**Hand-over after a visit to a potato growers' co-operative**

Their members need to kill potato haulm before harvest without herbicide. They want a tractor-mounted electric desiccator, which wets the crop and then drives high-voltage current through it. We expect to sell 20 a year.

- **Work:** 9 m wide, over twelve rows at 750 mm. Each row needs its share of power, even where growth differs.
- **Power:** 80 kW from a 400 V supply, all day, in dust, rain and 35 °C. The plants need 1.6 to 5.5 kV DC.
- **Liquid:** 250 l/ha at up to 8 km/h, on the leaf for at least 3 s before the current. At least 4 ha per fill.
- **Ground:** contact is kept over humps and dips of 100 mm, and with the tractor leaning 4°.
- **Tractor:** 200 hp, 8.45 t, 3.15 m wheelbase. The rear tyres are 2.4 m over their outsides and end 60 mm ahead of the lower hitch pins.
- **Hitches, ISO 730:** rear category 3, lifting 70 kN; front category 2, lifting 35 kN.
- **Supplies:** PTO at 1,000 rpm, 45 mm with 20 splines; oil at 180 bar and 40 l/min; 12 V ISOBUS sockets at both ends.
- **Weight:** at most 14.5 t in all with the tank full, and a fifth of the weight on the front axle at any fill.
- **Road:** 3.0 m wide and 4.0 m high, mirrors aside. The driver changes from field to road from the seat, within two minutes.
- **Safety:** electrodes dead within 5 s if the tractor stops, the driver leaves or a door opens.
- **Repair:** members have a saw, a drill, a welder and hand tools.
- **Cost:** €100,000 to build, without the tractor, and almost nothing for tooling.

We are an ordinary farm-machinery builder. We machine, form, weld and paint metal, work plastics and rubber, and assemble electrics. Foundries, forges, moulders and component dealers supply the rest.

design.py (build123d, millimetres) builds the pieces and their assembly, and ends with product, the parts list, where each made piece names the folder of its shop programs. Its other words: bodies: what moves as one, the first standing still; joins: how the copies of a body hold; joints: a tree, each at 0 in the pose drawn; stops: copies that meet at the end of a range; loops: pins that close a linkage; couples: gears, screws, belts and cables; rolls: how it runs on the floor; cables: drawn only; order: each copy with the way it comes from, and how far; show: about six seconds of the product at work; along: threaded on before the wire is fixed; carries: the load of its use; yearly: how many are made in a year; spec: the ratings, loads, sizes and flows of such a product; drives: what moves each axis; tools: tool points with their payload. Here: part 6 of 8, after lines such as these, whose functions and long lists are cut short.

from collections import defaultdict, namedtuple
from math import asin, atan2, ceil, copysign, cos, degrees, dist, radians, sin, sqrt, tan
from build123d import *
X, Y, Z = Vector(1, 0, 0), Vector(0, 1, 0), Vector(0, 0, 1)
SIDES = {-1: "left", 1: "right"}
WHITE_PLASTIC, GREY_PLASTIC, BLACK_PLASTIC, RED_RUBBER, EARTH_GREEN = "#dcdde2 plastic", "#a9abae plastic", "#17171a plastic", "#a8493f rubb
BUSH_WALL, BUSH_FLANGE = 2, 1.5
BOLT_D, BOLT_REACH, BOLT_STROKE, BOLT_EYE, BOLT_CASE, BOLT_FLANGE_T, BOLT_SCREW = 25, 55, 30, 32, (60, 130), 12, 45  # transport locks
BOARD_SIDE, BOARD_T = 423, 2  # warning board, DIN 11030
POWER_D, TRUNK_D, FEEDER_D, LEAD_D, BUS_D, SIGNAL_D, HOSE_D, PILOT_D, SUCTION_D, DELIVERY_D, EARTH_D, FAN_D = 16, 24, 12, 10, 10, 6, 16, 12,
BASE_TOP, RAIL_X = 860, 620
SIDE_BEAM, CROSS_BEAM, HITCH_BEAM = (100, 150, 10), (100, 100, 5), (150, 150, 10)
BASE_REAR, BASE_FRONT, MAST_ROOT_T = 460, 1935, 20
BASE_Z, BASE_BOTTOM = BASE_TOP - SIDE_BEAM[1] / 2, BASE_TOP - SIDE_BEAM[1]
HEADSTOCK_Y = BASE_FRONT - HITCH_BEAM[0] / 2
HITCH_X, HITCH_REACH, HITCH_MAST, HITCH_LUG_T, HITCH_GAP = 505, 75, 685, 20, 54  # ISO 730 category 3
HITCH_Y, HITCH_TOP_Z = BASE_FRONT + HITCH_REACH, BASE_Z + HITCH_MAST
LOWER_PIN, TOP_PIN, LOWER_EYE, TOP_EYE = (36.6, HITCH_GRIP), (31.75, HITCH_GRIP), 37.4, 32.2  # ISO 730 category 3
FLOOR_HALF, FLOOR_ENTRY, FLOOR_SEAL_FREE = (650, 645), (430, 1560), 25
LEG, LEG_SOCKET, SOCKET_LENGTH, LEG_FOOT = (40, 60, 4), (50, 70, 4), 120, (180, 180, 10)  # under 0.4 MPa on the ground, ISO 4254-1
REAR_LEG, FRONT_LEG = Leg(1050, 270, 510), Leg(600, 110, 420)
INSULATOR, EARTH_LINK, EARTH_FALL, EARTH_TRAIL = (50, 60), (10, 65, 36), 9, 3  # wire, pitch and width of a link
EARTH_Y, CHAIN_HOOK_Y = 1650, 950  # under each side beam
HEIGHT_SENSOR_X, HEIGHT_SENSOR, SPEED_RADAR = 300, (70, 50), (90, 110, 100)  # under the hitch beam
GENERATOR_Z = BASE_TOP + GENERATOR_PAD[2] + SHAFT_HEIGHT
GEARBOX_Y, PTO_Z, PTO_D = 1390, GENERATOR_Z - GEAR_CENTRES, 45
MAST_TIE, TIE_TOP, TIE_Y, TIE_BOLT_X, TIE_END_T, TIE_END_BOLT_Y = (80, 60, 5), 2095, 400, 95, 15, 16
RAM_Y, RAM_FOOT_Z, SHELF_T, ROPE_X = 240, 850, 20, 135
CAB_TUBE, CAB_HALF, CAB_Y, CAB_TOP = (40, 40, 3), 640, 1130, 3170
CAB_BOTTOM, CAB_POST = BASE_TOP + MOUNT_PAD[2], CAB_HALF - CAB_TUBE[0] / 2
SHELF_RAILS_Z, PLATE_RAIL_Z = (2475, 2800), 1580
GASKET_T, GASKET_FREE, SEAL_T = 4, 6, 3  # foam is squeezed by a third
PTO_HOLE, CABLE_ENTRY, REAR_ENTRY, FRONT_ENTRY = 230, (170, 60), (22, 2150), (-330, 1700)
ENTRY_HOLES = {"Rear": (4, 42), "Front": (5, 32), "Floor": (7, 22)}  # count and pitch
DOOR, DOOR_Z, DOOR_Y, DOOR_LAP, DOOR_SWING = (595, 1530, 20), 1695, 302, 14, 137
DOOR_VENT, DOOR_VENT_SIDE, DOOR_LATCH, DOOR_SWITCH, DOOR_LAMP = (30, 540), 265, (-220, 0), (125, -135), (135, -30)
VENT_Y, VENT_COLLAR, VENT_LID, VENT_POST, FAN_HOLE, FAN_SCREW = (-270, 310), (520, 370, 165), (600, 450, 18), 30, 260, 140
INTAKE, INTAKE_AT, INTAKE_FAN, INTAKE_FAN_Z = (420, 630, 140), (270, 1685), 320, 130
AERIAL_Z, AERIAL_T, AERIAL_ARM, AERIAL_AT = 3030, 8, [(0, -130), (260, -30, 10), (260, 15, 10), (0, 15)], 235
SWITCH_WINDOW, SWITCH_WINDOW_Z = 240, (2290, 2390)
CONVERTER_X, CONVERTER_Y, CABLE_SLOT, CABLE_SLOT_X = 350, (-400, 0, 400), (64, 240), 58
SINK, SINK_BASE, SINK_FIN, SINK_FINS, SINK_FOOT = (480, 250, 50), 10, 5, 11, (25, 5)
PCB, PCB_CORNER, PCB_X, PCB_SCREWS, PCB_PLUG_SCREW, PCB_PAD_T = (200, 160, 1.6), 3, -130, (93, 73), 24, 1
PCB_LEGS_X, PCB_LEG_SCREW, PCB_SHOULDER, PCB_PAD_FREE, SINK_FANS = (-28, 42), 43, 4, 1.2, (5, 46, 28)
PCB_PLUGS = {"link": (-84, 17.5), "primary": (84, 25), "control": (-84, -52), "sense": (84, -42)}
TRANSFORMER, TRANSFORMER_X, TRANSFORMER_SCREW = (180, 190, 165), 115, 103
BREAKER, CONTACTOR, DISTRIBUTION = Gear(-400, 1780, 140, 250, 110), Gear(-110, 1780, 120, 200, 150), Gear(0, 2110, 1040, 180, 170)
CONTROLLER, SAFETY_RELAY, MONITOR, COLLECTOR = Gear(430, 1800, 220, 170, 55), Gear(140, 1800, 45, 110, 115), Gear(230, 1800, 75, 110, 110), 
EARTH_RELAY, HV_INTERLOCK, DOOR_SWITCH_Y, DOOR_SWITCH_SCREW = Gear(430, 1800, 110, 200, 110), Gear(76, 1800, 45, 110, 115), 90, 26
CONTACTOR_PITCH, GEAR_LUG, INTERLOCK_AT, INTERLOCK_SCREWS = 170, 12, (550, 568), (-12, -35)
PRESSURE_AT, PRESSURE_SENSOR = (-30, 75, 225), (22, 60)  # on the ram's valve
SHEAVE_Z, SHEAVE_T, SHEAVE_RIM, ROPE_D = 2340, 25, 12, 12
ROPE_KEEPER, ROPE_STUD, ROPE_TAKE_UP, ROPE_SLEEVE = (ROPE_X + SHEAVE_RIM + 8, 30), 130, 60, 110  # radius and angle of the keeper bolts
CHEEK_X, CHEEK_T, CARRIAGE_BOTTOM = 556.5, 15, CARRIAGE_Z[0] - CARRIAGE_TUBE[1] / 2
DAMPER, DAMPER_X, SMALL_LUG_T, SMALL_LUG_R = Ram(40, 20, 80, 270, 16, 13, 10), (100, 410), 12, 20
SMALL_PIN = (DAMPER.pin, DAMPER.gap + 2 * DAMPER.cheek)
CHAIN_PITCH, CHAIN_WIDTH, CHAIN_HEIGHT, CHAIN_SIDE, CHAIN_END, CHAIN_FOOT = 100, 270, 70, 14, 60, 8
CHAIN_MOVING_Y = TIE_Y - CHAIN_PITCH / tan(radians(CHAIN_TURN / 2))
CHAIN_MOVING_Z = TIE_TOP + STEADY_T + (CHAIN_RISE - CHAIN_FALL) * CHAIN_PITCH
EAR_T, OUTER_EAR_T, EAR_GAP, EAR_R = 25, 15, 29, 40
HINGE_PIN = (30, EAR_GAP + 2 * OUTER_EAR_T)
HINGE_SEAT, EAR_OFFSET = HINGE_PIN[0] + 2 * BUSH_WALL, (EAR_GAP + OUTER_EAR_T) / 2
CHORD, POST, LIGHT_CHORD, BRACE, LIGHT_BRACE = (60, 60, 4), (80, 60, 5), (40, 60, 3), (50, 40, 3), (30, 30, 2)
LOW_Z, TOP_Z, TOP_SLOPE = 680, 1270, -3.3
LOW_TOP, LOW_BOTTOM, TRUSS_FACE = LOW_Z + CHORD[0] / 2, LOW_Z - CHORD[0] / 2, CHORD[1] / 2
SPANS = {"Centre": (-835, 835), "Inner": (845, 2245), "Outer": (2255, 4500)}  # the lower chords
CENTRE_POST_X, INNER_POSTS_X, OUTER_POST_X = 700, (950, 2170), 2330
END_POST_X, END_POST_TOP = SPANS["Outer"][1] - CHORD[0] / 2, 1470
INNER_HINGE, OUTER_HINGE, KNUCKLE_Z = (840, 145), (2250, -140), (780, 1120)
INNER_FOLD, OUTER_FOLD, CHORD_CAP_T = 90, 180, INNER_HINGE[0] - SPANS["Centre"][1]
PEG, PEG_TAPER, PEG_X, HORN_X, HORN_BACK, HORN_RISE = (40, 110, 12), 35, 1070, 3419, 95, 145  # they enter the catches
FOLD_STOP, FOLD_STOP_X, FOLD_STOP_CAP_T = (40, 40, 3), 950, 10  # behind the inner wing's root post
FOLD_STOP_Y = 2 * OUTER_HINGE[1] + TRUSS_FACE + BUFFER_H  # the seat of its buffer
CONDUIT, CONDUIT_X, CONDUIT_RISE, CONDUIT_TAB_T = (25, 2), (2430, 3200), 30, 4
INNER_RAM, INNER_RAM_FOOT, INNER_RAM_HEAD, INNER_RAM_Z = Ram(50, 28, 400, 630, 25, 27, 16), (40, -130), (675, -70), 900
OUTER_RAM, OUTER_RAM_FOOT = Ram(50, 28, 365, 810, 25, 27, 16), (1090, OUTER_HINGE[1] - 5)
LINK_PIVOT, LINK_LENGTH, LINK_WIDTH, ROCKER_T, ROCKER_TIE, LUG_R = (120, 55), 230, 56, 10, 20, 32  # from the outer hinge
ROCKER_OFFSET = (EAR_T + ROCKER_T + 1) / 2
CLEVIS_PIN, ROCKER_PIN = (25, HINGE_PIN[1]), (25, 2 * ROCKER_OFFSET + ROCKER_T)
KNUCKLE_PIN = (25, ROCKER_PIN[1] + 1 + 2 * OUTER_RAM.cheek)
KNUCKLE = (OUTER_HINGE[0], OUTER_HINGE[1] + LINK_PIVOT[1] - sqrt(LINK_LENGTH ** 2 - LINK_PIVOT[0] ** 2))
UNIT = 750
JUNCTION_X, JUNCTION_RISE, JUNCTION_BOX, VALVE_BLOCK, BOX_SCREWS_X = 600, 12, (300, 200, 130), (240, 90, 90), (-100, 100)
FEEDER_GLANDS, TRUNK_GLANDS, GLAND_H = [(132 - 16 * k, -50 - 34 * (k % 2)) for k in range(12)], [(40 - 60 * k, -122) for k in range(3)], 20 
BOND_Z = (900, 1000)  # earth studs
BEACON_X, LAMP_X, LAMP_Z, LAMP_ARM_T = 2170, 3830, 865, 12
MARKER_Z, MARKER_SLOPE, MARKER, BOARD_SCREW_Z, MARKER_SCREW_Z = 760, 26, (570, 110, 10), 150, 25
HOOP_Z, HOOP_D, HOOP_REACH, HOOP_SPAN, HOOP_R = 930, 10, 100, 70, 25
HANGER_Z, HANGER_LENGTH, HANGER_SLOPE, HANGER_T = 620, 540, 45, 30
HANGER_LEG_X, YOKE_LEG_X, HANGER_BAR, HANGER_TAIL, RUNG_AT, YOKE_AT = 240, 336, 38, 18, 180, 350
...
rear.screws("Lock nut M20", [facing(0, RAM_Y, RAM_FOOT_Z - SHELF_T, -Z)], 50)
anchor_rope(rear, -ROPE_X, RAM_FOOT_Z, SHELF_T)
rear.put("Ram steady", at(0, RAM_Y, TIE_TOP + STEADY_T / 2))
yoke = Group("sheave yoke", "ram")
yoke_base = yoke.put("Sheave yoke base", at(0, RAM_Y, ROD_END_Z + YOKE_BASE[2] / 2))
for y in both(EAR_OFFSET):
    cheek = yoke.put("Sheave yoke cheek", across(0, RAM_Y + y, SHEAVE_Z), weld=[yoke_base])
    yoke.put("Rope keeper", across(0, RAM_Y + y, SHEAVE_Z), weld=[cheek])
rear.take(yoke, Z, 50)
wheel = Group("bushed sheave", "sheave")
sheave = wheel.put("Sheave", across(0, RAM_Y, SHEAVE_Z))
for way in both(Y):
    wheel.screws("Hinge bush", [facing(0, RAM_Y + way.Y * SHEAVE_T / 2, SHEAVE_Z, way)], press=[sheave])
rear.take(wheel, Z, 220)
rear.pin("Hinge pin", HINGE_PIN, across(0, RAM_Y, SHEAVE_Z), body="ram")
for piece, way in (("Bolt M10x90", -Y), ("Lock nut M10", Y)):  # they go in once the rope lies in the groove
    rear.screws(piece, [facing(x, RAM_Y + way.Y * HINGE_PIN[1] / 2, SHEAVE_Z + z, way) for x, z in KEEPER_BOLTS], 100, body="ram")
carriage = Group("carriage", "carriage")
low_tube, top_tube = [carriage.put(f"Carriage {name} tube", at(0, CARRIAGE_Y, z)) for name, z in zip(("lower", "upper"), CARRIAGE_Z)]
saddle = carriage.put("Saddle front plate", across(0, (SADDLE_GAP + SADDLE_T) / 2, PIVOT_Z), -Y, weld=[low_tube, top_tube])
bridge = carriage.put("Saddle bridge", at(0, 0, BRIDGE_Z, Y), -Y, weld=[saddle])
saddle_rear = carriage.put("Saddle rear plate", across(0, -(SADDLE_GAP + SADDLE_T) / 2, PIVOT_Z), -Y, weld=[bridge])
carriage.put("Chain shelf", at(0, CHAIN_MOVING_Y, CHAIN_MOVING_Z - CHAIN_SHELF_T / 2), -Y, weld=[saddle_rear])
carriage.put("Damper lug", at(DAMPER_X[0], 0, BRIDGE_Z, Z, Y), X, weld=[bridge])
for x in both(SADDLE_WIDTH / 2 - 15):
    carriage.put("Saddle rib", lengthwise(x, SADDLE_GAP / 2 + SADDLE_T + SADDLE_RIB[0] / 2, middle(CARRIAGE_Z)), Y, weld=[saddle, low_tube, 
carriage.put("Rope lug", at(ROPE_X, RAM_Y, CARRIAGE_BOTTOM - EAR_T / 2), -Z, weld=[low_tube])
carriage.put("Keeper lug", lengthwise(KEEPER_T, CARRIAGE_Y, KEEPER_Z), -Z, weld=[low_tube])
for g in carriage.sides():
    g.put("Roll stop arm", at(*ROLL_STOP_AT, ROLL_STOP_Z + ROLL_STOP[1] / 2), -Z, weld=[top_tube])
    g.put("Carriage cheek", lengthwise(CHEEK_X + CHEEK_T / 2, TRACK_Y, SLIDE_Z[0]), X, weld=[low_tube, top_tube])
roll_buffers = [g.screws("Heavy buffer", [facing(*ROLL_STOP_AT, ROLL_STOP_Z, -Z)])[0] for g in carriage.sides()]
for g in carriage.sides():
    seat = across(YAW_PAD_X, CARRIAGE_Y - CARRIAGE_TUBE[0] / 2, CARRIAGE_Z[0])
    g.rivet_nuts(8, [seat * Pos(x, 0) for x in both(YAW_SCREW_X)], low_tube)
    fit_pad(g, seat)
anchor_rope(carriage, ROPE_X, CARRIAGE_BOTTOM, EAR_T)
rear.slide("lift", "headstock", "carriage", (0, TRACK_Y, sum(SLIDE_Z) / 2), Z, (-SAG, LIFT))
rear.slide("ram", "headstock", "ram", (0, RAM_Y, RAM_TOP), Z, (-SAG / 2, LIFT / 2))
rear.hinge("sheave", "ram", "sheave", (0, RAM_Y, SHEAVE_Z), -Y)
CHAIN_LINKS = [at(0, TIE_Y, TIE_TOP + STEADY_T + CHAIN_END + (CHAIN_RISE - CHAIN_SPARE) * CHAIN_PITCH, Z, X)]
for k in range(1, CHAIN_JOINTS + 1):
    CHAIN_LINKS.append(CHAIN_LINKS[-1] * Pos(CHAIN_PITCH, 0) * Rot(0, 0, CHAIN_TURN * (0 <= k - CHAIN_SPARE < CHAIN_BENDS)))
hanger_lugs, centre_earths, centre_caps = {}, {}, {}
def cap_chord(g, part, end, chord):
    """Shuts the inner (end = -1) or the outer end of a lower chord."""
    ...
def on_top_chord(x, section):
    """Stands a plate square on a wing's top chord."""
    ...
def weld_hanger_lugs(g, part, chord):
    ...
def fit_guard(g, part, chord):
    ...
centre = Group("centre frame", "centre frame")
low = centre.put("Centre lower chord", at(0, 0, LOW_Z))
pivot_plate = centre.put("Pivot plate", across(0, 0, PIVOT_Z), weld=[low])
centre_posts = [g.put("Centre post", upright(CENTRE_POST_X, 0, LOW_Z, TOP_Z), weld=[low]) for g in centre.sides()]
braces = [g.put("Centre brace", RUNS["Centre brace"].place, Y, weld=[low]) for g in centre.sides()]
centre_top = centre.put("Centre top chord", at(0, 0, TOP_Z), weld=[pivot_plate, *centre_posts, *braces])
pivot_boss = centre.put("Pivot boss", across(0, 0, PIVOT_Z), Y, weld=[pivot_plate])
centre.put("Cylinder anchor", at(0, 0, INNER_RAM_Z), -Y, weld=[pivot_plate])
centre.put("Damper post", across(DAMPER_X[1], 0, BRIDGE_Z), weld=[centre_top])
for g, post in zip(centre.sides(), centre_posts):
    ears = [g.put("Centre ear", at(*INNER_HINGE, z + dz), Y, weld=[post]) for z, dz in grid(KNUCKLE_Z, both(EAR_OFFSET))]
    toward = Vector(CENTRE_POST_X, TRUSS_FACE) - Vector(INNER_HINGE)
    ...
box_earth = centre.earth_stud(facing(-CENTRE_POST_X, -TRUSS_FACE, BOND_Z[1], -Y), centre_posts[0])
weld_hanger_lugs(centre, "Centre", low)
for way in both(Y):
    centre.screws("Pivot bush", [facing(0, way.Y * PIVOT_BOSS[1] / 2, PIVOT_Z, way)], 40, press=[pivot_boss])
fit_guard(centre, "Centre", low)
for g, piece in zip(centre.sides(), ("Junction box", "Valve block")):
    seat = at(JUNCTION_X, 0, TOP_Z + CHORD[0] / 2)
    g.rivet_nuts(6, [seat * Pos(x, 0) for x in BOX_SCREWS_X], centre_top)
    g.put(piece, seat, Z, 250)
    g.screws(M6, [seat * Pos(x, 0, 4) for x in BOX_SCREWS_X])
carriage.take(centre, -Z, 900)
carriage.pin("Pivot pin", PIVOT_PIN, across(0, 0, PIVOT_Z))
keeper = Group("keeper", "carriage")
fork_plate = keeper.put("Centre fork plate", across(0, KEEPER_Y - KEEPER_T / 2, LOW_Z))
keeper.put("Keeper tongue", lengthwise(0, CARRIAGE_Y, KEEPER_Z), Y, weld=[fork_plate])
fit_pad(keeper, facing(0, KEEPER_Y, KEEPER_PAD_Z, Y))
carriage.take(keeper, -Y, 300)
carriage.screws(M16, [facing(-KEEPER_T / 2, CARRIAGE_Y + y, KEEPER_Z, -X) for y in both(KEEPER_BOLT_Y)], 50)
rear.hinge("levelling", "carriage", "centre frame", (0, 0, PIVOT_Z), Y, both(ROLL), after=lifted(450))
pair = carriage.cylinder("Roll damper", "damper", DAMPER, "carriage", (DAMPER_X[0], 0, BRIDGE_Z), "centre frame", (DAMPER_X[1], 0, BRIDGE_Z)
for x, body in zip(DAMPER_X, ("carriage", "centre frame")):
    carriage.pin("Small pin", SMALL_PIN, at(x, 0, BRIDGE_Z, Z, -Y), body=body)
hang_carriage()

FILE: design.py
for g in rear.sides():
    hand = SIDES[g.side]
    inner = Group(f"{hand} inner wing", f"{hand} inner wing", g.side)
    low = inner.put("Inner lower chord", at(middle(SPANS["Inner"]), 0, LOW_Z))
    posts = [inner.put(name, RUNS[name].place, weld=[low]) for name in ("Inner root post", "Inner tip post")]
    inner.put("Inner brace", RUNS["Inner brace"].place, Y, weld=posts)
    top = inner.put("Inner top chord", RUNS["Inner top chord"].place, weld=posts)
    ears = [(inner.put(name, at(*axis, z, along, up), way, weld=[post]), axis, z) for z in KNUCKLE_Z
            for name, axis, along, up, way, post in (("Inner root ear", INNER_HINGE, X, Z, Y, posts[0]), ("Inner tip ear", OUTER_HINGE, -X, -Z, -Y, posts[1]))]
    inner.put("Fold lever", at(*INNER_RAM_HEAD, INNER_RAM_Z), -Y, weld=posts[:1])
    inner.put("Cylinder lug", at(*OUTER_RAM_FOOT, KNUCKLE_Z[0]), -Y, weld=posts[:1])
    weld_hanger_lugs(inner, "Inner", low)
    inner.put("Inner wing peg", on_top_chord(PEG_X, CHORD), weld=[top])
    stop_post = inner.put("Fold stop post", at(FOLD_STOP_X, middle((FOLD_STOP_Y + FOLD_STOP_CAP_T, -TRUSS_FACE)), LOW_Z, Y), -Y, weld=[low])
    inner.put("Fold stop cap", across(FOLD_STOP_X, FOLD_STOP_Y + FOLD_STOP_CAP_T / 2, LOW_Z), -Y, weld=[stop_post])
    root_cap, tip_cap = [cap_chord(inner, "Inner", end, low) for end in SIDES]
    stop(f"{hand} inner fold", 0, root_cap, centre_caps[g.side])
    root_earth, tip_earth = [inner.earth_stud(facing(x, way.Y * TRUSS_FACE, BOND_Z[0], way), post) for x, way, post in zip(INNER_POSTS_X, (Y, -Y), posts)]
    g.earth(centre_earths[g.side], "centre frame", root_earth, inner.body, (INNER_HINGE[0], INNER_HINGE[1] + 20, middle(BOND_Z)))
    for ear, axis, z in ears:
        for way in both(Z):
            inner.screws("Hinge bush", [facing(*axis, z + way.Z * EAR_T / 2, way)], press=[ear])
    fit_guard(inner, "Inner", low)
    seat = RUNS["Inner top chord"].place * facing(BEACON_AT, CHORD[0] / 2, 0, Y)
    inner.rivet_nuts(8, [seat], top)
    inner.screws("Beacon", [seat])
    fold_buffer, = inner.screws("Rubber buffer", [across(FOLD_STOP_X, FOLD_STOP_Y, LOW_Z)])
    g.take(inner, X, 300)
    for z in KNUCKLE_Z:
        g.pin("Hinge pin", HINGE_PIN, at(*INNER_HINGE, z, Y), body="centre frame")
    g.hinge(f"{hand} inner fold", "centre frame", inner.body, (*INNER_HINGE, middle(KNUCKLE_Z)), Z, (0, INNER_FOLD))
    ends = (*INNER_RAM_FOOT, INNER_RAM_Z), (*INNER_RAM_HEAD, INNER_RAM_Z)
    pair = g.cylinder("Inner fold cylinder", f"{hand} inner cylinder", INNER_RAM, "centre frame", ends[0], inner.body, ends[1], Z, -Y)
    for end, body in zip(ends, ("centre frame", inner.body)):
        g.pin("Clevis pin", CLEVIS_PIN, at(*end, -Y), body=body)
    drive(f"{hand} inner fold", pair, 2500, 3000, 9)  # pulling at 100 bar and at the relief valves' 120, on its shortest lever

    outer = Group(f"{hand} outer wing", f"{hand} outer wing", g.side)
    low = outer.put("Outer lower chord", at(middle(SPANS["Outer"]), 0, LOW_Z))
    posts = [outer.put("Outer root post", RUNS["Outer root post"].place, weld=[low]), outer.put("End post", upright(END_POST_X, 0, LOW_TOP, END_POST_TOP), weld=[low])]
    braces = [outer.put(f"Outer brace {k}", RUNS[f"Outer brace {k}"].place, Y, weld=[low]) for k in "ABCD"]
    top = outer.put("Outer top chord", RUNS["Outer top chord"].place, Y, weld=posts + braces)
    for z, dz in grid(KNUCKLE_Z, both(EAR_OFFSET)):
        outer.put("Outer root ear", at(*OUTER_HINGE, z + dz), -Y, weld=posts[:1])
    outer.put("End hoop", across(SPANS["Outer"][1], 0, HOOP_Z), X, weld=posts[1:])
    outer.put("Lamp arm", across(LAMP_X, -TRUSS_FACE - LAMP_ARM_T / 2, LAMP_Z), -Y, weld=[top])
    weld_hanger_lugs(outer, "Outer", low)
    stop(f"{hand} outer fold", 0, cap_chord(outer, "Outer", -1, low), tip_cap)
    stop(f"{hand} outer fold", OUTER_FOLD, low, fold_buffer)
    tabs = [outer.put("Conduit tab", on_top_chord(x, LIGHT_CHORD) * Pos(0, CONDUIT_RISE), weld=[top]) for x in (CONDUIT_X[0] + CONDUIT_RISE, CONDUIT_X[1] - CONDUIT_RISE)]
    outer.screws("Wing conduit", [on_top_chord(middle(CONDUIT_X), LIGHT_CHORD) * Pos(0, CONDUIT_RISE)], CONDUIT_X[1] - CONDUIT_X[0], weld=tabs)
    outer.put("Outer wing peg", on_top_chord(HORN_X, LIGHT_CHORD), weld=[top])
    g.earth(tip_earth, inner.body, outer.earth_stud(facing(OUTER_POST_X, -TRUSS_FACE, BOND_Z[1], -Y), posts[0]), outer.body, (*OUTER_HINGE, middle(BOND_Z)))
    fit_guard(outer, "Outer", low)
    outer.screws("Work lamp", [across(LAMP_X, -TRUSS_FACE - LAMP_ARM_T, LAMP_Z)])
    board_holes = [facing(SPANS["Outer"][1], 0, BOARD_Z + z, X) for z in both(BOARD_SCREW_Z)]
    marker_holes = [across(END_POST_X, -TRUSS_FACE, MARKER_Z + z) for z in both(MARKER_SCREW_Z)]
    for holes in (board_holes, marker_holes):
        outer.rivet_nuts(6, holes, posts[1])
    outer.put("Warning board", lengthwise(SPANS["Outer"][1] + BOARD_T / 2, TRUSS_FACE - BOARD_SIDE / 2, BOARD_Z), X)
    outer.screws(M6, [hole * Pos(0, 0, BOARD_T) for hole in board_holes])
    outer.put("Side marker", across(END_POST_X, -TRUSS_FACE - MARKER[2] / 2, MARKER_Z), -Y)
    outer.screws(M6_WASHER_LONG, [hole * Pos(0, 0, MARKER[2]) for hole in marker_holes])
    if g.side > 0:
        outer.put("Position receiver", at(END_POST_X, 0, END_POST_TOP), press=posts[1:])
    g.take(outer, X, 200)
    for z in KNUCKLE_Z:
        g.pin("Hinge pin", HINGE_PIN, at(*OUTER_HINGE, z, -Y), body=outer.body)
    g.hinge(f"{hand} outer fold", inner.body, outer.body, (*OUTER_HINGE, middle(KNUCKLE_Z)), -Z, (0, OUTER_FOLD))

    knuckle = Vector(*KNUCKLE, KNUCKLE_Z[0])
    rocker_end, coupler_end = [Vector(OUTER_HINGE[0] + x, OUTER_HINGE[1] + LINK_PIVOT[1], knuckle.Z) for x in both(LINK_PIVOT[0])]
    g.put("Coupler link", at(*coupler_end, knuckle - coupler_end), -Y + X, body=f"{hand} coupler")
    g.pin("Clevis pin", CLEVIS_PIN, at(*coupler_end), body=outer.body)
    rocker = Group(f"{hand} rocker", f"{hand} rocker", g.side)
    tie = rocker.put("Rocker tie", at(*(rocker_end + knuckle) / 2))
    for way in both(Z):
        rocker.put("Rocker link", at(*rocker_end + way * ROCKER_OFFSET, knuckle - rocker_end), way, weld=[tie])  # plug welded
    g.take(rocker, -Y - X, 150)
    g.pin("Rocker pin", ROCKER_PIN, at(*rocker_end, -X), body=f"{hand} rocker")
    g.hinge(f"{hand} rocker", inner.body, f"{hand} rocker", rocker_end, Z)
    g.hinge(f"{hand} coupler", outer.body, f"{hand} coupler", coupler_end, Z)
    g.loop(f"{hand} coupler", f"{hand} rocker", knuckle, Z)
    pair = g.cylinder("Outer fold cylinder", f"{hand} outer cylinder", OUTER_RAM, inner.body, (*OUTER_RAM_FOOT, knuckle.Z), f"{hand} rocker", knuckle, Z, -Y)
    g.pin("Clevis pin", CLEVIS_PIN, at(*OUTER_RAM_FOOT, knuckle.Z, -Y), body=inner.body)
    g.pin("Knuckle pin", KNUCKLE_PIN, at(*knuckle, -Y), body=f"{hand} rocker")
    drive(f"{hand} outer fold", pair, 550, 660, 15)  # pulling at 100 bar and at the relief valves' 120, on its shortest lever


# Hangers and decks
HANGER_UP = Vector(0, *polar(1, HANGER_SLOPE))


def wing_at(x):
    """The body of the truss that carries a place along the boom."""
    return "centre frame" if abs(x) < INNER_HINGE[0] else f"{SIDES[copysign(1, x)]} {'inner' if abs(x) < OUTER_HINGE[0] else 'outer'} wing"


def fit_skirt(g, size, spot, screws_x, bumpers_x=()):
    """Clamps a skirt under a cover; spot is the middle of its row of screws on the cover's underside."""
    g.put(f"{size} skirt", spot * Pos(0, 0, -SKIRT_T / 2), -Y)
    g.put(f"{size} clamp strip", spot * Pos(0, 0, -SKIRT_T - CLAMP_STRIP[1] / 2), -Z, 60)
    g.screws(M6_INSULATING, [spot * Pos(x, 0, COVER_T) for x in screws_x if x not in bumpers_x])
    if bumpers_x:
        g.screws("Deck bumper", [spot * Pos(x, 0, COVER_T) for x in bumpers_x])


deck_combs, hanging = [], {}

for number, (mid, units) in enumerate(DECKS, 1):
    deck, hangers, size = Group(f"applicator {number}", f"deck {number}"), f"hangers {number}", ("Single", "Double")[units - 1]
    pivot, end = Pos(mid, DECK_Y, DECK_Z), number in (1, len(DECKS)) and copysign(1, mid)
    lid = pivot * Rot(COVER_SLOPE, 0, 0)
    frames = [deck.add("Hanger frame", at(mid + x, 0, HANGER_Z, X, X.cross(HANGER_UP)), hangers) for x in row(units, UNIT)]
    deck.step(frames, Z, 100)
    carriers = [deck.add("Electrode carrier", pivot * lengthwise(x)) for x in carriers_x(units)]
    deck.step(carriers, -HANGER_UP, 150)
    for way in both(X):
        legs = [pivot * at(x + way.X * YOKE_LEG_X, 0, 0, X.cross(HANGER_UP), -way) for x in row(units, UNIT)]
        deck.screws("Deck pivot pin", [leg * Pos(0, 0, DECK_PIN_GRIP - HANGER_BAR / 2) for leg in legs], 70, body=hangers)
        deck.screws(M6_INSULATING, [leg * facing(HANGER_T / 2, 0, 0, X) for leg in legs], body=hangers)
    for pole, y, shift in zip(POLES[::-1], ELECTRODES_Y[::-1], COMB_SHIFTS[::-1]):
        flanges = [pivot * Pos(x, y, CARRIER_BOTTOM) for x in row(units, UNIT)]
        combs = [deck.add("Electrode comb", flange * Pos(shift, 0, -ELECTRODE_T / 2)) for flange in flanges]
        deck.step(combs, -Z, 60)
        deck.screws("Electrode bar", [flange * facing(0, 0, -ELECTRODE_T - STRIP[1] / 2, -Z) for flange in flanges])
        deck.screws(M6, [pivot * facing(x, y, CARRIER_BOTTOM - ELECTRODE_T - STRIP[1], -Z) for x in carriers_x(units)])
        deck.screws(M6_SHORT, [flange * Pos(pole * LEAD_X, 0) for flange in flanges])  # the leads' ring terminals under them are not drawn
    deck_combs.append(combs)
    cover = deck.put(f"{size} deck cover", lid * Pos(0, COVER_Y, CARRIER_TOP + COVER_T / 2))
    deck.screws("Lead grommet", [lid * Pos(x, COVER_Y + y, CARRIER_TOP + COVER_T) for x, y in lead_holes(units)], snap=[cover])
    last = carriers_x(units)[-1]
    if end:
        tip, spot = Group(deck.name, deck.body, end, deck.steps), lid * Pos(abs(mid) - mid + last, 0, CARRIER_TOP + COVER_T)
        tip.put("Side guard", spot * Pos(0, COVER_Y, COVER_T / 2))
        fit_skirt(tip, "Side", spot * Pos(SIDE_SKIRT_X, SKIRT_Y), both(SIDE_SCREW_X))
    deck.screws(M6_INSULATING_LONG, [lid * Pos(x, COVER_Y + y, CARRIER_TOP + COVER_T * (2 if x == end * last else 1)) for x, y in grid(carriers_x(units), both(COVER_SCREW_Y))])
    opposed = [x for x in row(units, UNIT) if abs(abs(mid + x) - OUTER_HINGE[0]) < 2 * UNIT]
    fit_skirt(deck, size, lid * Pos(0, SKIRT_Y, CARRIER_TOP), skirt_screws(units), opposed)
    rear.take(deck, -Y, 400)
    for way in both(X):
        rear.screws("Hanger pivot screw, thread lock", [facing(mid + x + way.X * (HANGER_LUG_X - HANGER_BAR - 2 * HANGER_PLAY), 0, HANGER_Z, -way) for x in row(units, UNIT)], 70, body=wing_at(mid))
        heads = [Vector(mid + x + way.X * (HANGER_LEG_X + HANGER_BAR / 2), 0, HANGER_Z) - HANGER_UP * STOP_R for x in row(units, UNIT)]
        stop_screws = rear.screws("Stop screw, nylon patch", [facing(*spot, way) for spot in heads], 55, body=hangers)
    swing = FLOAT if mid else CENTRE_FLOAT
    hanging |= {f"float {number}": swing[1], f"pitch {number}": DECK_PITCH[1]}
    rear.hinge(f"float {number}", wing_at(mid), hangers, (mid, 0, HANGER_Z), X, swing, holds_by="load")
    rear.hinge(f"pitch {number}", hangers, deck.body, (mid, DECK_Y, DECK_Z), X, DECK_PITCH, holds_by="load")
    for value in swing:
        stop(f"float {number}", value, stop_screws[0], hanger_lugs[mid + row(units, UNIT)[0], 1])
    for value, piece in zip(DECK_PITCH, (cover, carriers[0])):
        stop(f"pitch {number}", value, piece, frames[0])


# Front sprayer
front, SPRAY = Group("front module", "front frame"), Pos(0, SPRAY_Y, 0)


def weld_pipe(g, part, chord):
    mid, count, _ = PIPES[part]
    tabs = [g.put("Centre pipe tab" if part == "Centre" else "Wing pipe tab", SPRAY * lengthwise(x, 0, PIPE_Z), -Z, 60, weld=[chord]) for x in PIPE_TABS_X[part]]
    return g.put(f"{part} nozzle pipe", SPRAY * at(mid, 0, PIPE_Z), X, 2 * pipe_half(part), weld=tabs)


def fit_nozzles(g, part, pipe):
    mid, count, _ = PIPES[part]
    spots = [SPRAY * at(mid + x, 0, PIPE_Z) for x in row(count, NOZZLE_PITCH)]
    g.step([g.add("Nozzle", spot, clamp=[pipe]) for spot in spots], -Z, 40)
    g.screws("Nozzle clamp", spots, 25)
    for way in both(X):
        g.screws("Pipe inlet" if way.X == PIPE_INLET[part] else "Pipe end", [SPRAY * facing(mid + way.X * pipe_half(part), 0, PIPE_Z, way)], 20, clamp=[pipe])


FRONT_LOWER_PIN_AT, FRONT_TOP_PIN_AT = at(FRONT_X, FRONT_HITCH_Y, FRONT_BASE_Z, Z, X), at(0, FRONT_HITCH_Y, FRONT_BASE_Z + FRONT_MAST, Z, -X)
hitch_posts, base_beams, front_posts = [], [], []
for g in front.sides():
    hitch_posts.append(g.put("Front hitch post", upright(FRONT_X, HITCH_POST_Y, TANK_Z - FRONT_BEAM[1], FRONT_TOP)))
    base_beams.append(g.put("Front base beam", at(FRONT_X, TANK_Y + CHORD[1] / 2, FRONT_BASE_Z, Y), Y, weld=hitch_posts[-1:]))
    front_posts.append(g.put("Front post", upright(FRONT_X, FRONT_POST_Y, TANK_Z, FRONT_POST_TOP), weld=base_beams[-1:]))
bearers = [front.put("Tank bearer", at(0, TANK_Y + y, TANK_Z - CHORD[1] / 2), weld=base_beams) for y in TANK_BEARERS_Y]
cross = front.put("Front cross beam", across(0, HITCH_POST_Y, FRONT_BASE_Z + FRONT_MAST), -Y, weld=hitch_posts)
FRONT_LEG_SPOTS = [(FRONT_X + (width + LEG_SOCKET[0]) / 2, y, FRONT_BASE_Z) for width, y in ((FRONT_GRIP, HITCH_POST_Y), (FRONT_BEAM[0], FRONT_LEG_Y))]
for g, post, beam in zip(front.sides(), hitch_posts, base_beams):
    offset = (FRONT_BEAM[0] + FRONT_LUG_T) / 2
    lugs = [g.put("Front lower lug", lengthwise(FRONT_X + x, FRONT_HITCH_Y, FRONT_BASE_Z), X * copysign(1, x), 50, weld=[post, beam]) for x in both(offset)]
    g.put("Linch pin tab", linch_tab(FRONT_LOWER_PIN, FRONT_LOWER_PIN_AT), -Y, weld=lugs[:1])
    for spot, holder in zip(FRONT_LEG_SPOTS, (lugs[1], beam)):
        weld_leg_socket(g, *spot, holder)
    lug = g.put("Front top lug", lengthwise(offset, FRONT_HITCH_Y, FRONT_BASE_Z + FRONT_MAST), -Y, weld=[cross])
front.put("Linch pin tab", linch_tab(FRONT_TOP_PIN, FRONT_TOP_PIN_AT), -Y, weld=[lug])
FILLER = at(FILLER_X, TANK_Y + middle(TANK_BEARERS_Y), FILLER_Z)
filler_arm = front.put("Filler arm", FILLER * Pos(0, 0, -FILLER_ARM_T / 2), X, weld=base_beams[1:])
for z in PUMP_PLATES_Z:
    front.put("Pump plate", across(0, FRONT_REAR_Y - PUMP_PLATE[2] / 2, z), -Y, weld=hitch_posts)
spray_low, spray_top = [front.put("Spray centre chord", SPRAY * at(0, 0, z), Y, weld=front_posts) for z in (SPRAY_Z, SPRAY_TOP_Z)]
BOARD_POST_Z = (SPRAY_TOP_Z + SPRAY_TUBE[0] / 2, FRONT_BOARD_AT[1] + BOARD_SCREW_Z + 30)
SPRAY_LOCK = SPRAY * Pos(SPRAY_HINGE_X, 0) * at(*SPRAY_BOLT_AT, SPRAY_POST_Z[1] + SMALL_LUG_T + BOLT_REACH + 5)
for g in front.sides():
    for x in (SPRAY_STRUT_X, SPRAY_CENTRE_END - SPRAY_TUBE[0] / 2):
        post = g.put("Spray centre post", SPRAY * upright(x, 0, SPRAY_Z, SPRAY_TOP_Z), Y, weld=[spray_low, spray_top])
    for z in SPRAY_EARS_Z:
        g.put("Spray centre ear", SPRAY * at(SPRAY_HINGE_X, 0, z, -X), X, weld=[post])
    g.put("Spray cylinder lug", SPRAY * at(*SPRAY_RAM_FOOT, SPRAY_Z, -X), -Y, weld=[spray_low])
    g.put("Spray lock bracket", SPRAY_LOCK * Pos(0, 0, -SPRAY_BRACKET[1] / 2), -Y, weld=[spray_top])
board_posts = [g.put("Board post", SPRAY * upright(FRONT_BOARD_AT[0], 0, *BOARD_POST_Z), weld=[spray_top]) for g in front.sides()]
fit_nozzles(front, "Centre", weld_pipe(front, "Centre", spray_low))
for g, *posts in zip(front.sides(), hitch_posts, front_posts):
    fit_legs(g, [("Front parking leg", FRONT_LEG)] * 2, FRONT_LEG_SPOTS)
    for end, post in zip(SIDES, posts):
        g.screws("Tank pad", [facing(FRONT_X, TANK_Y + end * (TANK[1] / 2 + TANK_GAP - TANK_PAD[2] / 2), TANK_PAD_Z, -Y * end)], glue=[post])

vessel = Group("tank with outlets", front.body)
tank = vessel.put("Front tank", at(0, TANK_Y, TANK_Z))
outlets = vessel.screws("Tank outlet", [facing(x, TANK_Y + OUTLET_Y, TANK_Z, -Z) for x in OUTLETS_X], weld=[tank])  # spin welded
vessel.put("Tank lid", at(0, TANK_Y, TANK_Z + TANK[2] + NECK_H), clamp=[tank])
front.take(vessel, Z, 1300)
rinse = facing(0, TANK_Y + middle(TANK_BEARERS_Y), TANK_Z - CHORD[1], -Z)
SELECTOR = facing(OUTLETS_X[0], TANK_Y + OUTLET_Y, TANK_Z - OUTLET_LENGTH, -Z)
front.screws("Suction valve", [SELECTOR], 50, clamp=outlets[:1])
for y, bearer in zip(TANK_BEARERS_Y, bearers):
    front.rivet_nuts(10, [facing(x, TANK_Y + y, TANK_Z - CHORD[1], -Z) for x in both(RINSE_BOLT_X)], bearer)
front.screws("Rinse filler", [FILLER], 60, clamp=[filler_arm])
front.screws("Rinse tank", [rinse], 100)
front.screws(M10_LONG, [facing(x, TANK_Y + y, TANK_Z - CHORD[1] - 12, -Z) for x, y in grid(both(RINSE_BOLT_X), TANK_BEARERS_Y)], 50)
FITTINGS = {piece: across(x, FRONT_REAR_Y - PUMP_PLATE[2], z) for piece, x, z in (
    ("Sprayer controller", FITTINGS_X[0], PUMP_PLATES_Z[0]), ("Diaphragm pump", FITTINGS_X[1], PUMP_PLATES_Z[0]), ("Front valve block", FITTINGS_X[2], PUMP_PLATES_Z[0]),
    ("Section valves", FITTINGS_X[0], PUMP_PLATES_Z[1]), ("Hand-wash tank", FITTINGS_X[2], PUMP_PLATES_Z[1]))}
for piece, spot in FITTINGS.items():
    front.screws(piece, [spot], 100)
    front.screws(M10, [spot * Pos(0, z, 12) for z in both(FITTING_BOLT_Z)])

for g, board_post, *posts in zip(front.sides(), board_posts, hitch_posts, front_posts):
    hand, belt_holes = SIDES[g.side], [facing(FRONT_X, y, BELT_Z, way) for y, way in ((FRONT_REAR_Y, -Y), (FRONT_FACE_Y, Y))]
    for hole, post in zip(belt_holes, posts):
        g.rivet_nuts(10, [hole], post)
    belt = Group(f"{hand} lined belt", g.body, g.side)
    strap = belt.put("Tank belt", at(0, TANK_Y, BELT_Z))
    belt.put("Belt liner", lengthwise(TANK[0] / 2 - WAIST_INSET + BELT_GAP - BELT_LINER[2] / 2, TANK_Y, BELT_Z), -X, glue=[strap])
    g.take(belt, X, 350)
    for hole in belt_holes:
        g.screws(M10_LONG, [hole * Pos(0, 0, BELT[1])], 45)
    board, seat = SPRAY * across(FRONT_BOARD_AT[0], -BOARD_POST[1] / 2, FRONT_BOARD_AT[1]), SPRAY * facing(FRONT_BOARD_AT[0], BOARD_POST[1] / 2, BOARD_POST_Z[0] + 75, Y)
    g.rivet_nuts(6, [board * Pos(0, z) for z in both(BOARD_SCREW_Z)], board_post)
    g.rivet_nuts(8, [seat], board_post)
    g.screws("Front warning board", [board * Pos(0, 0, BOARD_T / 2)])
    g.screws(M6, [board * Pos(0, z, BOARD_T) for z in both(BOARD_SCREW_Z)])
    g.screws("Work lamp", [seat])

    wing = Group(f"{hand} spray wing", f"{hand} spray wing", g.side)
    tip = Group(wing.name, f"{hand} spray tip", g.side, wing.steps)
    post = wing.put("Spray root post", SPRAY * upright(SPRAY_ROOT_X, 0, *SPRAY_POST_Z))
    chords = [wing.put("Spray wing chord", SPRAY * at(middle(SPRAY_WING), 0, z), X, weld=[post]) for z in (SPRAY_Z, SPRAY_WING_TOP_Z)]
    wing.put("Spray lattice", SPRAY * across(middle(SPRAY_WING), 0, middle((SPRAY_Z, SPRAY_WING_TOP_Z))), Y, weld=chords)
    wing.put("Spray lever", SPRAY * at(*SPRAY_RAM_HEAD, SPRAY_Z), -Y, weld=chords[:1])
    wing.put("Spray lock lug", SPRAY * at(SPRAY_HINGE_X, 0, SPRAY_POST_Z[1] + SMALL_LUG_T / 2), weld=[post])
    ears = [wing.put("Spray wing ear", SPRAY * at(SPRAY_HINGE_X, 0, z + SMALL_LUG_T + BUSH_FLANGE), -X, weld=[post]) for z in SPRAY_EARS_Z]
    breakaway = [wing.add("Breakaway hinge body", SPRAY * at(TIP_HINGE_X, 0, SPRAY_Z), weld=chords), tip.add("Breakaway hinge swivel", SPRAY * at(TIP_HINGE_X, 0, SPRAY_Z))]
    wing.step(breakaway, X, 100)
    tip_tube = tip.put("Spray tip tube", SPRAY * at(middle((TIP_HINGE_X + TIP_STUB, TIP_END_X)), 0, SPRAY_Z), X, weld=breakaway[1:])
    pipes = weld_pipe(wing, "Wing", chords[0]), weld_pipe(tip, "Tip", tip_tube)
    fit_nozzles(wing, "Wing", pipes[0])
    fit_nozzles(tip, "Tip", pipes[1])
    for ear, z in zip(ears, SPRAY_EARS_Z):
        wing.screws("Spray bush", [SPRAY * facing(SPRAY_HINGE_X, 0, z + SMALL_LUG_T / 2 + BUSH_FLANGE, -Z)], press=[ear])
    g.take(wing, X, 250)
    for z in SPRAY_EARS_Z:
        g.pin("Spray hinge pin", SPRAY_PIN, SPRAY * at(SPRAY_HINGE_X, 0, z + (SMALL_LUG_T + BUSH_FLANGE) / 2, -Y))
    g.hinge(f"{hand} spray fold", front.body, wing.body, (SPRAY_HINGE_X, SPRAY_Y, middle(SPRAY_EARS_Z)), -Z, (0, SPRAY_FOLD))
    ends = [(x, SPRAY_Y + y, SPRAY_Z) for x, y in (SPRAY_RAM_FOOT, SPRAY_RAM_HEAD)]
    pair = g.cylinder("Spray cylinder", f"{hand} spray cylinder", SPRAY_RAM, front.body, ends[0], wing.body, ends[1], Z, -Y)
    for end, body in zip(ends, (front.body, wing.body)):
        g.pin("Small pin", SMALL_PIN, at(*end, Y), body=body)
    drive(f"{hand} spray fold", pair, 400, 490, 9)  # pulling at 100 bar and at the relief valve's 120, on its shortest lever
    g.locking_bolt(f"{hand} spray lock", front.body, SPRAY_LOCK, {f"{hand} spray fold": SPRAY_FOLD})
    g.hinge(f"{hand} breakaway", wing.body, tip.body, (TIP_HINGE_X, SPRAY_Y, SPRAY_Z), Z, both(TIP_SWING), holds_by=breakaway)
    for value in both(TIP_SWING):
        stop(f"{hand} breakaway", value, *breakaway)


# Both modules on the tractor
rig = Group("rig", ROOT)
chassis = rig.add("Tractor chassis", at())
cab = rig.add("Tractor cab", at())
tractor = [chassis, cab, *[rig.add(f"Tractor {part}", at()) for part in ("hood", "grille", "glazing", "roof")], rig.add("Tractor master shield", across(0, PTO_FACE_Y, PTO_Z)),
           rig.add("Tractor beacon", at(-1000, 4265, CAB_ROWS[-1][0] + 280)), rig.add("Tractor exhaust", at(700, 4720, 1560))]
rockshaft, stub = rig.add("Tractor rockshaft", at(0, *ROCKSHAFT), "rockshaft"), rig.add("Tractor PTO stub", across(0, PTO_FACE_Y, PTO_Z), "tractor PTO")
tractor += [rockshaft, stub, rig.add("Tractor top link", from_pivot(TOP_LINK_ROOT, (HITCH_Y, HITCH_TOP_Z)), "top link")]
front_links, wheels = rig.add("Tractor front links", at(0, *FRONT_LINK_ROOT), "front links"), []
tractor += [front_links, rig.add("Tractor front top link", from_pivot(FRONT_TOP_ROOT, FRONT_TOP_END), "front top link")]
for g in rig.sides():
    arch = at(0, REAR_WHEEL.y, REAR_WHEEL.r, Vector(0, *polar(1, middle(FENDER_ARC))), X)
    tractor += [g.add("Tractor fender", arch), g.add("Tractor fender flare", arch), g.add("Tractor tail lamp", arch * Rot(0, 0, 18) * at(FENDER_R, 0, 770, Z, X)),
                g.add("Tractor lower link", from_pivot(LINK_ROOT, LINK_END, HITCH_X), "lower links"),
                g.add("Tractor lift rod", from_pivot(LIFT_ARM_END, LIFT_ROD_FOOT, middle((ARM_OUTSIDE, LINK_INSIDE))), "lift rods")]
    for end, size in (("Rear", REAR_WHEEL), ("Front", FRONT_WHEEL)):
        name = f"{SIDES[g.side]} {end.lower()} wheel"
        tractor += [g.add(f"{end} rim", lengthwise(size.x, size.y, size.r), name), rig.add(f"{end} tyre", lengthwise(g.side * size.x, size.y, size.r), name)]
        rig.hinge(name, ROOT, name, (g.side * (size.x + HUB_LENGTH / 2), size.y, size.r), X)
        wheels.append([name, tractor[-1]])
        if size == REAR_WHEEL:
            drive(name, [chassis, tractor[-2]], 25000, 35000, 650)  # 40 km/h on the road
rig.step(tractor, Z, 100)
OUT_OF_CAB = Y * 290, -Z * 780, X * 600
rig.thread_in([rig.add("Seat switch", at(0, SEAT_Y, SEAT_Z + SEAT_PAD[1] / 2), glue=[cab])], Z * 180, Vector(665, 290), *OUT_OF_CAB)
rig.thread_in([rig.add("Cab stop box", at(*STOP_BOX_AT), magnet=[cab])], Z * 30, X * 275, *OUT_OF_CAB)

rig.take(rear, -Y, 700)
rig.screws(M10_LONG, [at(*far, X, Y) * facing(*YOKE_BOLT, Y)], 50, body="tractor PTO")
joins.append([drive_shaft[0], stub, "clamp"])
rig.take(front, Y, 400)
for g in rig.sides():
    g.hitch_pin("Lower hitch pin", LOWER_PIN, LOWER_PIN_AT, rear.body)
    g.hitch_pin("Front lower pin", FRONT_LOWER_PIN, FRONT_LOWER_PIN_AT, front.body)
rig.hitch_pin("Top hitch pin", TOP_PIN, TOP_PIN_AT, rear.body)
rig.hitch_pin("Front top pin", FRONT_TOP_PIN, FRONT_TOP_PIN_AT, front.body)

rig.hinge("hitch", ROOT, "rockshaft", (0, *ROCKSHAFT), -X, HITCH_SWING)
rig.hinge("lift rods", "rockshaft", "lift rods", (0, *LIFT_ARM_END), X)
rig.hinge("lower links", ROOT, "lower links", (0, *LINK_ROOT), X)
rig.hinge("hitch pins", "lower links", "headstock", (0, *LINK_END), X)
rig.hinge("top link", ROOT, "top link", (0, *TOP_LINK_ROOT), X)
rig.loop("lift rods", "lower links", (0, *LIFT_ROD_FOOT), X)
rig.loop("top link", "headstock", (0, HITCH_Y, HITCH_TOP_Z), X)
drive("hitch", [chassis, rockshaft], 60000, 75000, 14)  # 70 kN at the ends of the lower links
rig.hinge("front hitch", ROOT, "front links", (0, *FRONT_LINK_ROOT), X, FRONT_SWING)
rig.hinge("front hitch pins", "front links", front.body, (0, *FRONT_LINK_END), X)
rig.hinge("front top link", ROOT, "front top link", (0, *FRONT_TOP_ROOT), X)
rig.loop("front top link", front.body, (0, *FRONT_TOP_END), X)
drive("front hitch", [chassis, front_links], 24000, 27000, 14)  # 35 kN at the ends of the links; it sets the height of the nozzles
rig.hinge("PTO", ROOT, "tractor PTO", (0, PTO_FACE_Y + 40, PTO_Z), Y)
rig.hinge("front cross pitch", "tractor PTO", "front cross", far, X)
rig.hinge("front cross yaw", "front cross", "outer shaft", far, Z)

rig.slide("shaft telescope", "outer shaft", "inner shaft", (near + far) / 2, -Y, both(PTO_SLIDE))
rig.hinge("rear cross yaw", "inner shaft", "rear cross", near, Z)
for eye in both(48):
    rig.loop("rear cross", "gearbox input", near + X * eye, X)
drive("PTO", [chassis, stub], 1100, 1500, 6000, brake=False)


# ---------------------------------------------------------------- Supplies, cables and hoses
# 400 V 3~, 145 A: alternator > main breaker 160 A > two contactors in series > rectifier in the distribution unit; three 50 mm2 cores.
# 560 V DC, 12 A a channel: 16 A fuse > converter board > transformer; a second lead brings each board and its fans 12 V, CAN and the enable line.
# 1,600 to 5,500 V DC in four ranges, to 3.8 A or 6.7 kW a channel: transformer > terminal box > three trunks in the cable chain > junction box >
#   feeder > plug > electrodes. The board picks the transformer's ratio, with the bridge at rest.
# 12 V, 46 A of the 60 A that the tractor's ISOBUS socket is fused for > controller. Its 4 A outputs feed the two filter fans (3.3 A each), the lift
#   ram's valve and, over the boom bus to the valve block, the fold and levelling solenoids, the lift's two locking bolts (1.7 A each), the beacons
#   and the work lamps; the roof fans (5 A each) and the heat sink fans (7 A in all) are fused in the distribution unit. The stroke encoders and the
#   position receiver report on the same CAN bus; the lift's pressure sensor shares the lead of the ram's valve.
# 12 V, 19 A of the front ISOBUS socket's 25 A > sprayer controller, which is on one bus with the rear controller and the cab's terminal. Its outputs
#   work the front valve block's five solenoids (2.5 A each, three at a time), the section valves and regulator (0.5 A each), the suction valve (1 A),
#   the spray wings' two locking bolts (1.7 A each) and the two lamps (1.5 A each); it reads the flow meter and the four stroke encoders.
# Stop circuit, two channels: main switch, emergency stop, cab stop box, four door switches and both panel switches > safety relay > the supply of
#   the rear valve block and the lift ram's valve, that of the sprayer controller's valves (by way of the cab stop box), and the high-voltage
#   interlock. All valves shut without it. A reset button on a door or in the cab gives back the oil valves, and never the high voltage.
# High-voltage interlock, two channels > both contactor coils and the converters' enable line, and nothing else. It closes only on the start button
#   in the cab, with the key at field, and drops until that button is pressed again as soon as one of these fails: safety relay; seat switch; over
#   1.5 km/h on both the speed radar and the position receiver; boom switch (carriage down); both height sensors (hitch less than 100 above its
#   working height, where the decks still lie flat); insulation monitor; earth-fault relay. The bleed resistors then empty the electrodes in 2 s.
#   With the key at road or service it stays open, and lift, folds and pump work on any ground and with the alternator at rest.
# Lift: the controller centres the boom before it lifts or folds it. Like any trailing mat the decks are laid down only while the tractor rolls
#   forward. The boom is never left between the working height and 1,400: if the tractor stops there, it goes back up, where the hitch at its
#   lowest cannot stand the hanging decks on end. The ram carries the boom at 54 bar: if that falls under 25 on the way down, it rises again. It
#   passes the folding height only with both outer wings pressed on their stops, and above it stops at 75 bar, which is 3.3 kN on a catch.
# Earth, 25 mm2: each door, service panel and wing has its own wire between welded studs. One drag chain earths the frame through the earth-fault
#   relay; the other is the relay's probe for the soil's potential. Hung in their hooks for the road, they keep the relay tripped.
# Oil, 180 bar, 40 l/min from the tractor's couplers: lift ram; valve block > four fold cylinders and the levelling cylinder; front valve block >
#   pump motor and two spray cylinders. All but the ram and the motor are relieved at 120 bar.
# Spray liquid, to 8 bar: tank or rinse tank > suction valve > filter and pump > section valves > five nozzle pipes. At 8 km/h and 250 l/ha
#   the nozzles take 32 of the pump's 70 l/min, and the regulator returns the rest to the tank.
def terminal(gear, end, along=0, out=40, side=-1):
    """A terminal on the top (end = 1) or the bottom of a piece of switchgear."""
    return Vector(PLATE_X + side * out, CAB_Y + gear.y + along, gear.z + end * gear.height / 2)


def level(spot, z):
    return Vector(spot.X, spot.Y, z)


def jumper(d, start, end, z):
    """Joins two terminals by a run at one height."""
    cabinet.cable(d, start, level(start, z), level(end, z), end)


def port_spots(ram, foot, head):
    """The mouths of a level cylinder's two ports, and its encoder's socket between them."""
    foot, along = Vector(foot), (Vector(head) - Vector(foot)).normalized()
    return [foot + along * x + Z * (ram.bore / 2 + rise) for x, rise in (*grid(ports(ram), [18]), (ports(ram)[0] + 60, 5))]


def from_above(spot, rise=80):
    return spot + Z * rise, spot


# Lift rope
rope = [("headstock", -ROPE_X, RAM_FOOT_Z + ROPE_TAKE_UP + ROPE_SLEEVE, Z),
        *[("ram", *polar(ROPE_X, angle, (0, SHEAVE_Z)), Z.rotate(Axis.Y, 180 - angle)) for angle in range(180, -1, -30)],
        ("carriage", ROPE_X, CARRIAGE_BOTTOM + ROPE_TAKE_UP + ROPE_SLEEVE, -Z)]
cables.append({"d": ROPE_D, "finish": "steel", "through": [[body, numbers((x, RAM_Y, z)), numbers(way)] for body, x, z, way in rope]})

# In the cabinet
CONTACTORS = [gear for piece, gear, _ in SWITCHGEAR if piece == "Contactor"]
for out in (30, 52, 74):
    cabinet.cable(POWER_D, level(terminal(BREAKER, -1, 10, out), GENERATOR_Z + 320), terminal(BREAKER, -1, 10, out))
    jumper(POWER_D, terminal(BREAKER, 1, 0, out), terminal(CONTACTORS[0], 1, 0, out), 1975)
    jumper(POWER_D, *[terminal(gear, -1, 0, out) for gear in CONTACTORS], 1610)
    cabinet.cable(POWER_D, terminal(CONTACTORS[1], 1, 0, out), terminal(DISTRIBUTION, -1, CONTACTORS[1].y, out))
for side, y, z in CONVERTERS:
    lane, board, window = 30 if z < SHELF_RAILS_Z[1] else 70, z + SINK[2] + PCB_PAD_T + PCB[2], middle(SWITCH_WINDOW_Z)
    feed, outlet = terminal(DISTRIBUTION, 1, y - lane, 90), terminal(COLLECTOR, 1, y + lane, 110, 1)
    plugs = {use: Vector(side * (CONVERTER_X + PCB_X + u), CAB_Y + y + side * v, board) for use, (u, v) in PCB_PLUGS.items()}
    riser, winding = Vector(side * CABLE_SLOT_X, CAB_Y + y, window + 40), Vector(side * (CONVERTER_X + TRANSFORMER_X - TRANSFORMER[0] / 2), CAB_Y + y, board)
    for d, beside, inlet, onward in ((LEAD_D, 0, "link", "primary"), (SIGNAL_D, 12, "control", "sense")):
        start, turn = feed - Y * beside, riser - Y * (lane + beside)
        cabinet.cable(d, start, level(start, window - 60), turn, level(turn, board + 75), *from_above(plugs[inlet], 75))
        cabinet.cable(d, (winding.X, plugs[onward].Y, board + 55), *from_above(plugs[onward], 55))
    cabinet.cable(FEEDER_D, winding + Y * lane + Z * 130, level(riser, board + 130) + Y * lane, riser + Y * lane, level(outlet, window - 60), outlet)
    fan = Vector(side * (CONVERTER_X + (SINK[0] + SINK_FANS[2]) / 2), CAB_Y + y - side * (TRANSFORMER[1] / 2 + 15), z + SINK_FANS[1])
    cabinet.cable(FAN_D, fan, level(fan, board + 45), (plugs["control"].X, fan.Y, board + 45), *from_above(plugs["control"], 45))
for k, gear in enumerate(CONTACTORS):
    jumper(SIGNAL_D, terminal(HV_INTERLOCK, 1, 10 - 20 * k, 92), terminal(gear, 1, 30, 110), 1950 - 20 * k)
jumper(SIGNAL_D, terminal(MONITOR, 1, 0, 92), terminal(BREAKER, 1, 40, 92), 1995)
jumper(SIGNAL_D, terminal(MONITOR, 1, -10), terminal(HV_INTERLOCK, 1), 1920)
jumper(SIGNAL_D, terminal(SAFETY_RELAY, 1), terminal(HV_INTERLOCK, 1, 12), 1895)
jumper(SIGNAL_D, terminal(CONTROLLER, -1, -70, 20), terminal(SAFETY_RELAY, -1, 10, 20), 1670)
jumper(SIGNAL_D, terminal(CONTROLLER, -1, -60, 16), terminal(HV_INTERLOCK, -1, 12, 16), 1655)
for d, gear, along in ((SIGNAL_D, MONITOR, 15), (SIGNAL_D, HV_INTERLOCK, -12), (BUS_D, CONTROLLER, 0)):
    cabinet.cable(d, terminal(gear, 1, along, 35), terminal(DISTRIBUTION, -1, gear.y + along, 35))
for side, flank in FLANKS.items():
    for k, spot in enumerate((DOOR_SWITCH, DOOR_LAMP)):
        start, button = terminal(SAFETY_RELAY, -1, 8 * side, 55 + 20 * k), (flank * Pos(DOOR_Y + spot[0], DOOR_Z + spot[1], GASKET_T + DOOR[2] - NECK_LENGTH)).position
        foot, behind = Vector(side * DOOR_LOOP[0], CAB_Y + side * (DOOR_LOOP[1] + LANE_PITCH * k), DOOR_LOOP[2] - LANE_PITCH * k), button - X * side * 70
        cabinet.cable(SIGNAL_D, start, level(start, 1535), level(button - X * side * 260, 1480), level(foot, 1440 + 20 * k), foot,
                      f"{SIDES[side]} control door", level(behind, foot.Z), behind, button)
    switch, slot = Vector(side * (INTERLOCK_AT[0] + 20), CAB_Y + INTERLOCK_AT[1], SHELVES_Z[1] + 30), Vector(side * CABLE_SLOT_X, CAB_Y + CONVERTER_Y[2] + 100, SHELVES_Z[1] + 80)
    relay, aisle = terminal(SAFETY_RELAY, 1, 10 * side, 66), PLATE_X - DISTRIBUTION.depth - 25
    cabinet.cable(SIGNAL_D, switch, level(switch, slot.Z), (slot.X, switch.Y, slot.Z), slot, level(slot, 2330), (aisle, slot.Y + 10 * side, 2300), (aisle, relay.Y, 1960), *from_above(relay, 105))
    for k, y in enumerate(both(DOOR_SWITCH_Y)):
        switch, relay = Vector(side * (CAB_POST - 14), CAB_Y + y, CAB_BOTTOM + CAB_TUBE[1] + 40), terminal(SAFETY_RELAY, -1, 16 * side, 35 + 10 * k)
        corner = switch - X * side * 65
        cabinet.cable(SIGNAL_D, switch, corner, level(corner, 1500), level(relay, 1500), relay)
    start, fan = terminal(CONTROLLER, -1, 15 * side - 20, 25), Vector(side * INTAKE_AT[0], WALL_Y[-1] - INTAKE[2] + 100, INTAKE_AT[1] + INTAKE_FAN_Z - INTAKE_FAN / 2 + 22)
    cabinet.cable(SIGNAL_D, start, level(start, 1520), (fan.X, start.Y, 1520), fan + Y * 200, fan)
for y, slot in zip(VENT_Y, CONVERTER_Y[::2]):
    start = terminal(DISTRIBUTION, 1, slot, CABLE_SLOT_X + PLATE_X)
    cabinet.cable(SIGNAL_D, start, level(start, CAB_TOP - 100), (0, CAB_Y + y, CAB_TOP - 20), (0, CAB_Y + y, VENT_Z - 100))

# Protective earth: alternator > switch plate > base, and > terminal box > screens of the trunks > junction box > centre frame > wings
sources = [from_above(level(terminal(BREAKER, -1, -20, 100), GENERATOR_Z + 320), 100), from_above(base_earth[1], 840), from_above(terminal(COLLECTOR, -1, -440, 66, 1), -120)]
for source, stud_way in zip(sources, plate_earths):
    cabinet.earth(source, "headstock", stud_way, "headstock")
FLOOR_HOLES = [Vector(FLOOR_ENTRY[0] + x, FLOOR_ENTRY[1], FLOOR_Z) for x in row(*ENTRY_HOLES["Floor"])]
for side, hole in zip(SIDES, FLOOR_HOLES):
    eye, relay = Vector(side * (RAIL_X - 12), EARTH_Y, BASE_BOTTOM - INSULATOR[1] - 4), terminal(EARTH_RELAY, -1, 20 * side, 60, 1)
    rise = eye - X * side * 80
    cabinet.cable(EARTH_D, eye, rise, level(rise, UNDER_FLOOR_Z), level(hole, UNDER_FLOOR_Z), level(hole, 1600), level(relay, 1600), relay, finish=EARTH_GREEN)
start = terminal(EARTH_RELAY, 1, -30, 66, 1)
cabinet.earth(from_above(start, 60), "headstock", plate_earths[2], "headstock")
start, relay = terminal(EARTH_RELAY, -1, -40, 80, 1), terminal(HV_INTERLOCK, -1, 0, 88)
jumper(SIGNAL_D, start, relay, 1520)

# From the tractor to the rear module
FRONT_HOLES = [Vector(FRONT_ENTRY[0] + x, WALL_Y[1], FRONT_ENTRY[1]) for x in row(*ENTRY_HOLES["Front"])]
aerial = Vector(AERIAL_T / 2 + 18 - CAB_POST, WALL_Y[1] + AERIAL_AT, AERIAL_Z - 25)
leads_in = [(SIGNAL_D, [aerial, aerial - Z * 60, (aerial.X, WALL_Y[1] + 10, AERIAL_Z - 250), (aerial.X, WALL_Y[1] + 10, FRONT_ENTRY[1] + 200)])]
leads_in += [(d, [ROOT, (x, PTO_FACE_Y, COUPLER_Z), (x, PTO_FACE_Y - 120, COUPLER_Z), "headstock", (x - 100, 2250, 1350)]) for d, x in ((POWER_D, -235), (BUS_D, -210))]
gland = Vector(STOP_BOX_AT) + Vector(0, -STOP_BOX[0] / 2 - 6, STOP_BOX[1] / 2)
from_cab = [ROOT, gland, gland - Y * 70, gland + Vector(120, -70, 0), (*CAB_EXIT[:2], CAB_EXIT[2] + 130), CAB_EXIT]
round_axle = grid([320], (CAB_EXIT[1] - 150, PTO_FACE_Y - 40), CAB_EXIT[2]) + grid([-260], (PTO_FACE_Y - 40, PTO_FACE_Y - 140), CAB_EXIT[2])
leads_in += [(BUS_D, [*from_cab, *[Vector(spot) + Z * rise for spot in round_axle], "headstock", (rise - 285, 2250, 1350)]) for rise in (0, LANE_PITCH)]
sockets = [*[terminal(CONTROLLER, -1, 20 + 25 * k, 25) for k in range(3)], *[terminal(gear, -1, 16, 85) for gear in (SAFETY_RELAY, HV_INTERLOCK)]]
pad = Vector(SEAT_PAD[0] / 2, SEAT_Y, SEAT_Z + SEAT_PAD[1] / 2)
rig.cable(SIGNAL_D, pad, pad + X * 270, level(pad + X * 270, gland.Z), gland - Y * 70, gland)
for hole, socket, (d, way) in zip(FRONT_HOLES, sockets, leads_in):
    cabinet.cable(d, *way, hole + Y * 90, hole - Y * 90, level(socket, 1620) - X * 130, level(socket, 1620), socket)
HOSE_Y, UNDER_BEAMS_Z = BASE_REAR - 20, BASE_TOP - CROSS_BEAM[1] - SIGNAL_D
oil_lines = [[ROOT, (x, PTO_FACE_Y, COUPLER_Z), (x, PTO_FACE_Y - 120, COUPLER_Z), "headstock", *grid([1.5 * x], COUPLER_LOOP_Y, COUPLER_LOOP_Z),
              *grid([belly], (HITCH_Y + 60, HOSE_Y), BELLY_Z), (belly, HOSE_Y, RAM_FOOT_Z + 230)] for x, belly in zip(COUPLERS_X, BELLY_HOSES_X)]
lift_valve = Vector(BASE_HOSES_X[2], RAM_Y + 120, RAM_FOOT_Z + 230)
rear.cable(HOSE_D, *oil_lines[2], lift_valve + X * 80, lift_valve)
coil, switch = lift_valve - Y * 30, (BOOM_SWITCH * Pos(0, 0, 25)).position
ways = [[coil, coil + X * 90, (FLOOR_HOLES[2].X, HOSE_Y, BASE_TOP + 60), (FLOOR_HOLES[2].X, HOSE_Y, UNDER_BEAMS_Z)], [switch, (FLOOR_HOLES[3].X, switch.Y, UNDER_BEAMS_Z)]]
sensors = [Vector(x, HEADSTOCK_Y - (HEIGHT_SENSOR[0] if x else SPEED_RADAR[1]) / 2, BASE_BOTTOM - 15) for x in row(3, HEIGHT_SENSOR_X)]
ways += [[plug, plug - Y * 70, level(plug - Y * 110, UNDER_BEAMS_Z), (hole.X, plug.Y - 150, UNDER_BEAMS_Z)] for plug, hole in zip(sensors, FLOOR_HOLES[4:])]
sockets = [terminal(CONTROLLER, -1, -50, 25), *[terminal(HV_INTERLOCK, -1, -16, 85 - 15 * k) for k in range(4)]]
plug = (PRESSURE_PORT * Pos(0, 0, PRESSURE_SENSOR[1])).position
rear.cable(SIGNAL_D, plug, *[spot - Z * drop for spot, drop in ((plug - X * 40, 0), (plug - X * 40, 60), (coil + X * 40, 60), (coil + X * 40, 0))], coil)
for way, hole, socket in zip(ways, FLOOR_HOLES[2:], sockets):
    rear.cable(SIGNAL_D, *way, level(hole, UNDER_BEAMS_Z), level(hole, 1485), level(socket, 1485), socket)

# Through the cable chain
def through_chain(x):
    links = [item for k, link in enumerate(CHAIN_LINKS[:-1], 1) for item in (f"chain link {k}", (link * Pos(CHAIN_PITCH / 2, 0, x)).position)]
    return [(x, TIE_Y, CHAIN_LINKS[0].position.Z - CHAIN_PITCH / 2), *links, "carriage", (x, CHAIN_MOVING_Y, CHAIN_MOVING_Z + 300), (0.66 * x, CHAIN_MOVING_Y, CHAIN_MOVING_Z + 60)]


BUS_X, *TRUNKS_X = [REAR_ENTRY[0] + x for x in row(*ENTRY_HOLES["Rear"])]
BOX_BOTTOM, VALVE_Y, VALVE_Z = TOP_Z + CHORD[0] / 2 + JUNCTION_RISE - JUNCTION_BOX[1], -TRUSS_FACE - VALVE_BLOCK[2], TOP_Z + CHORD[0] / 2 - 50 - VALVE_BLOCK[1] / 2
trunk_glands, feeder_glands = [[Vector(x - JUNCTION_X, y, BOX_BOTTOM - GLAND_H) for x, y in glands] for glands in (TRUNK_GLANDS, FEEDER_GLANDS)]
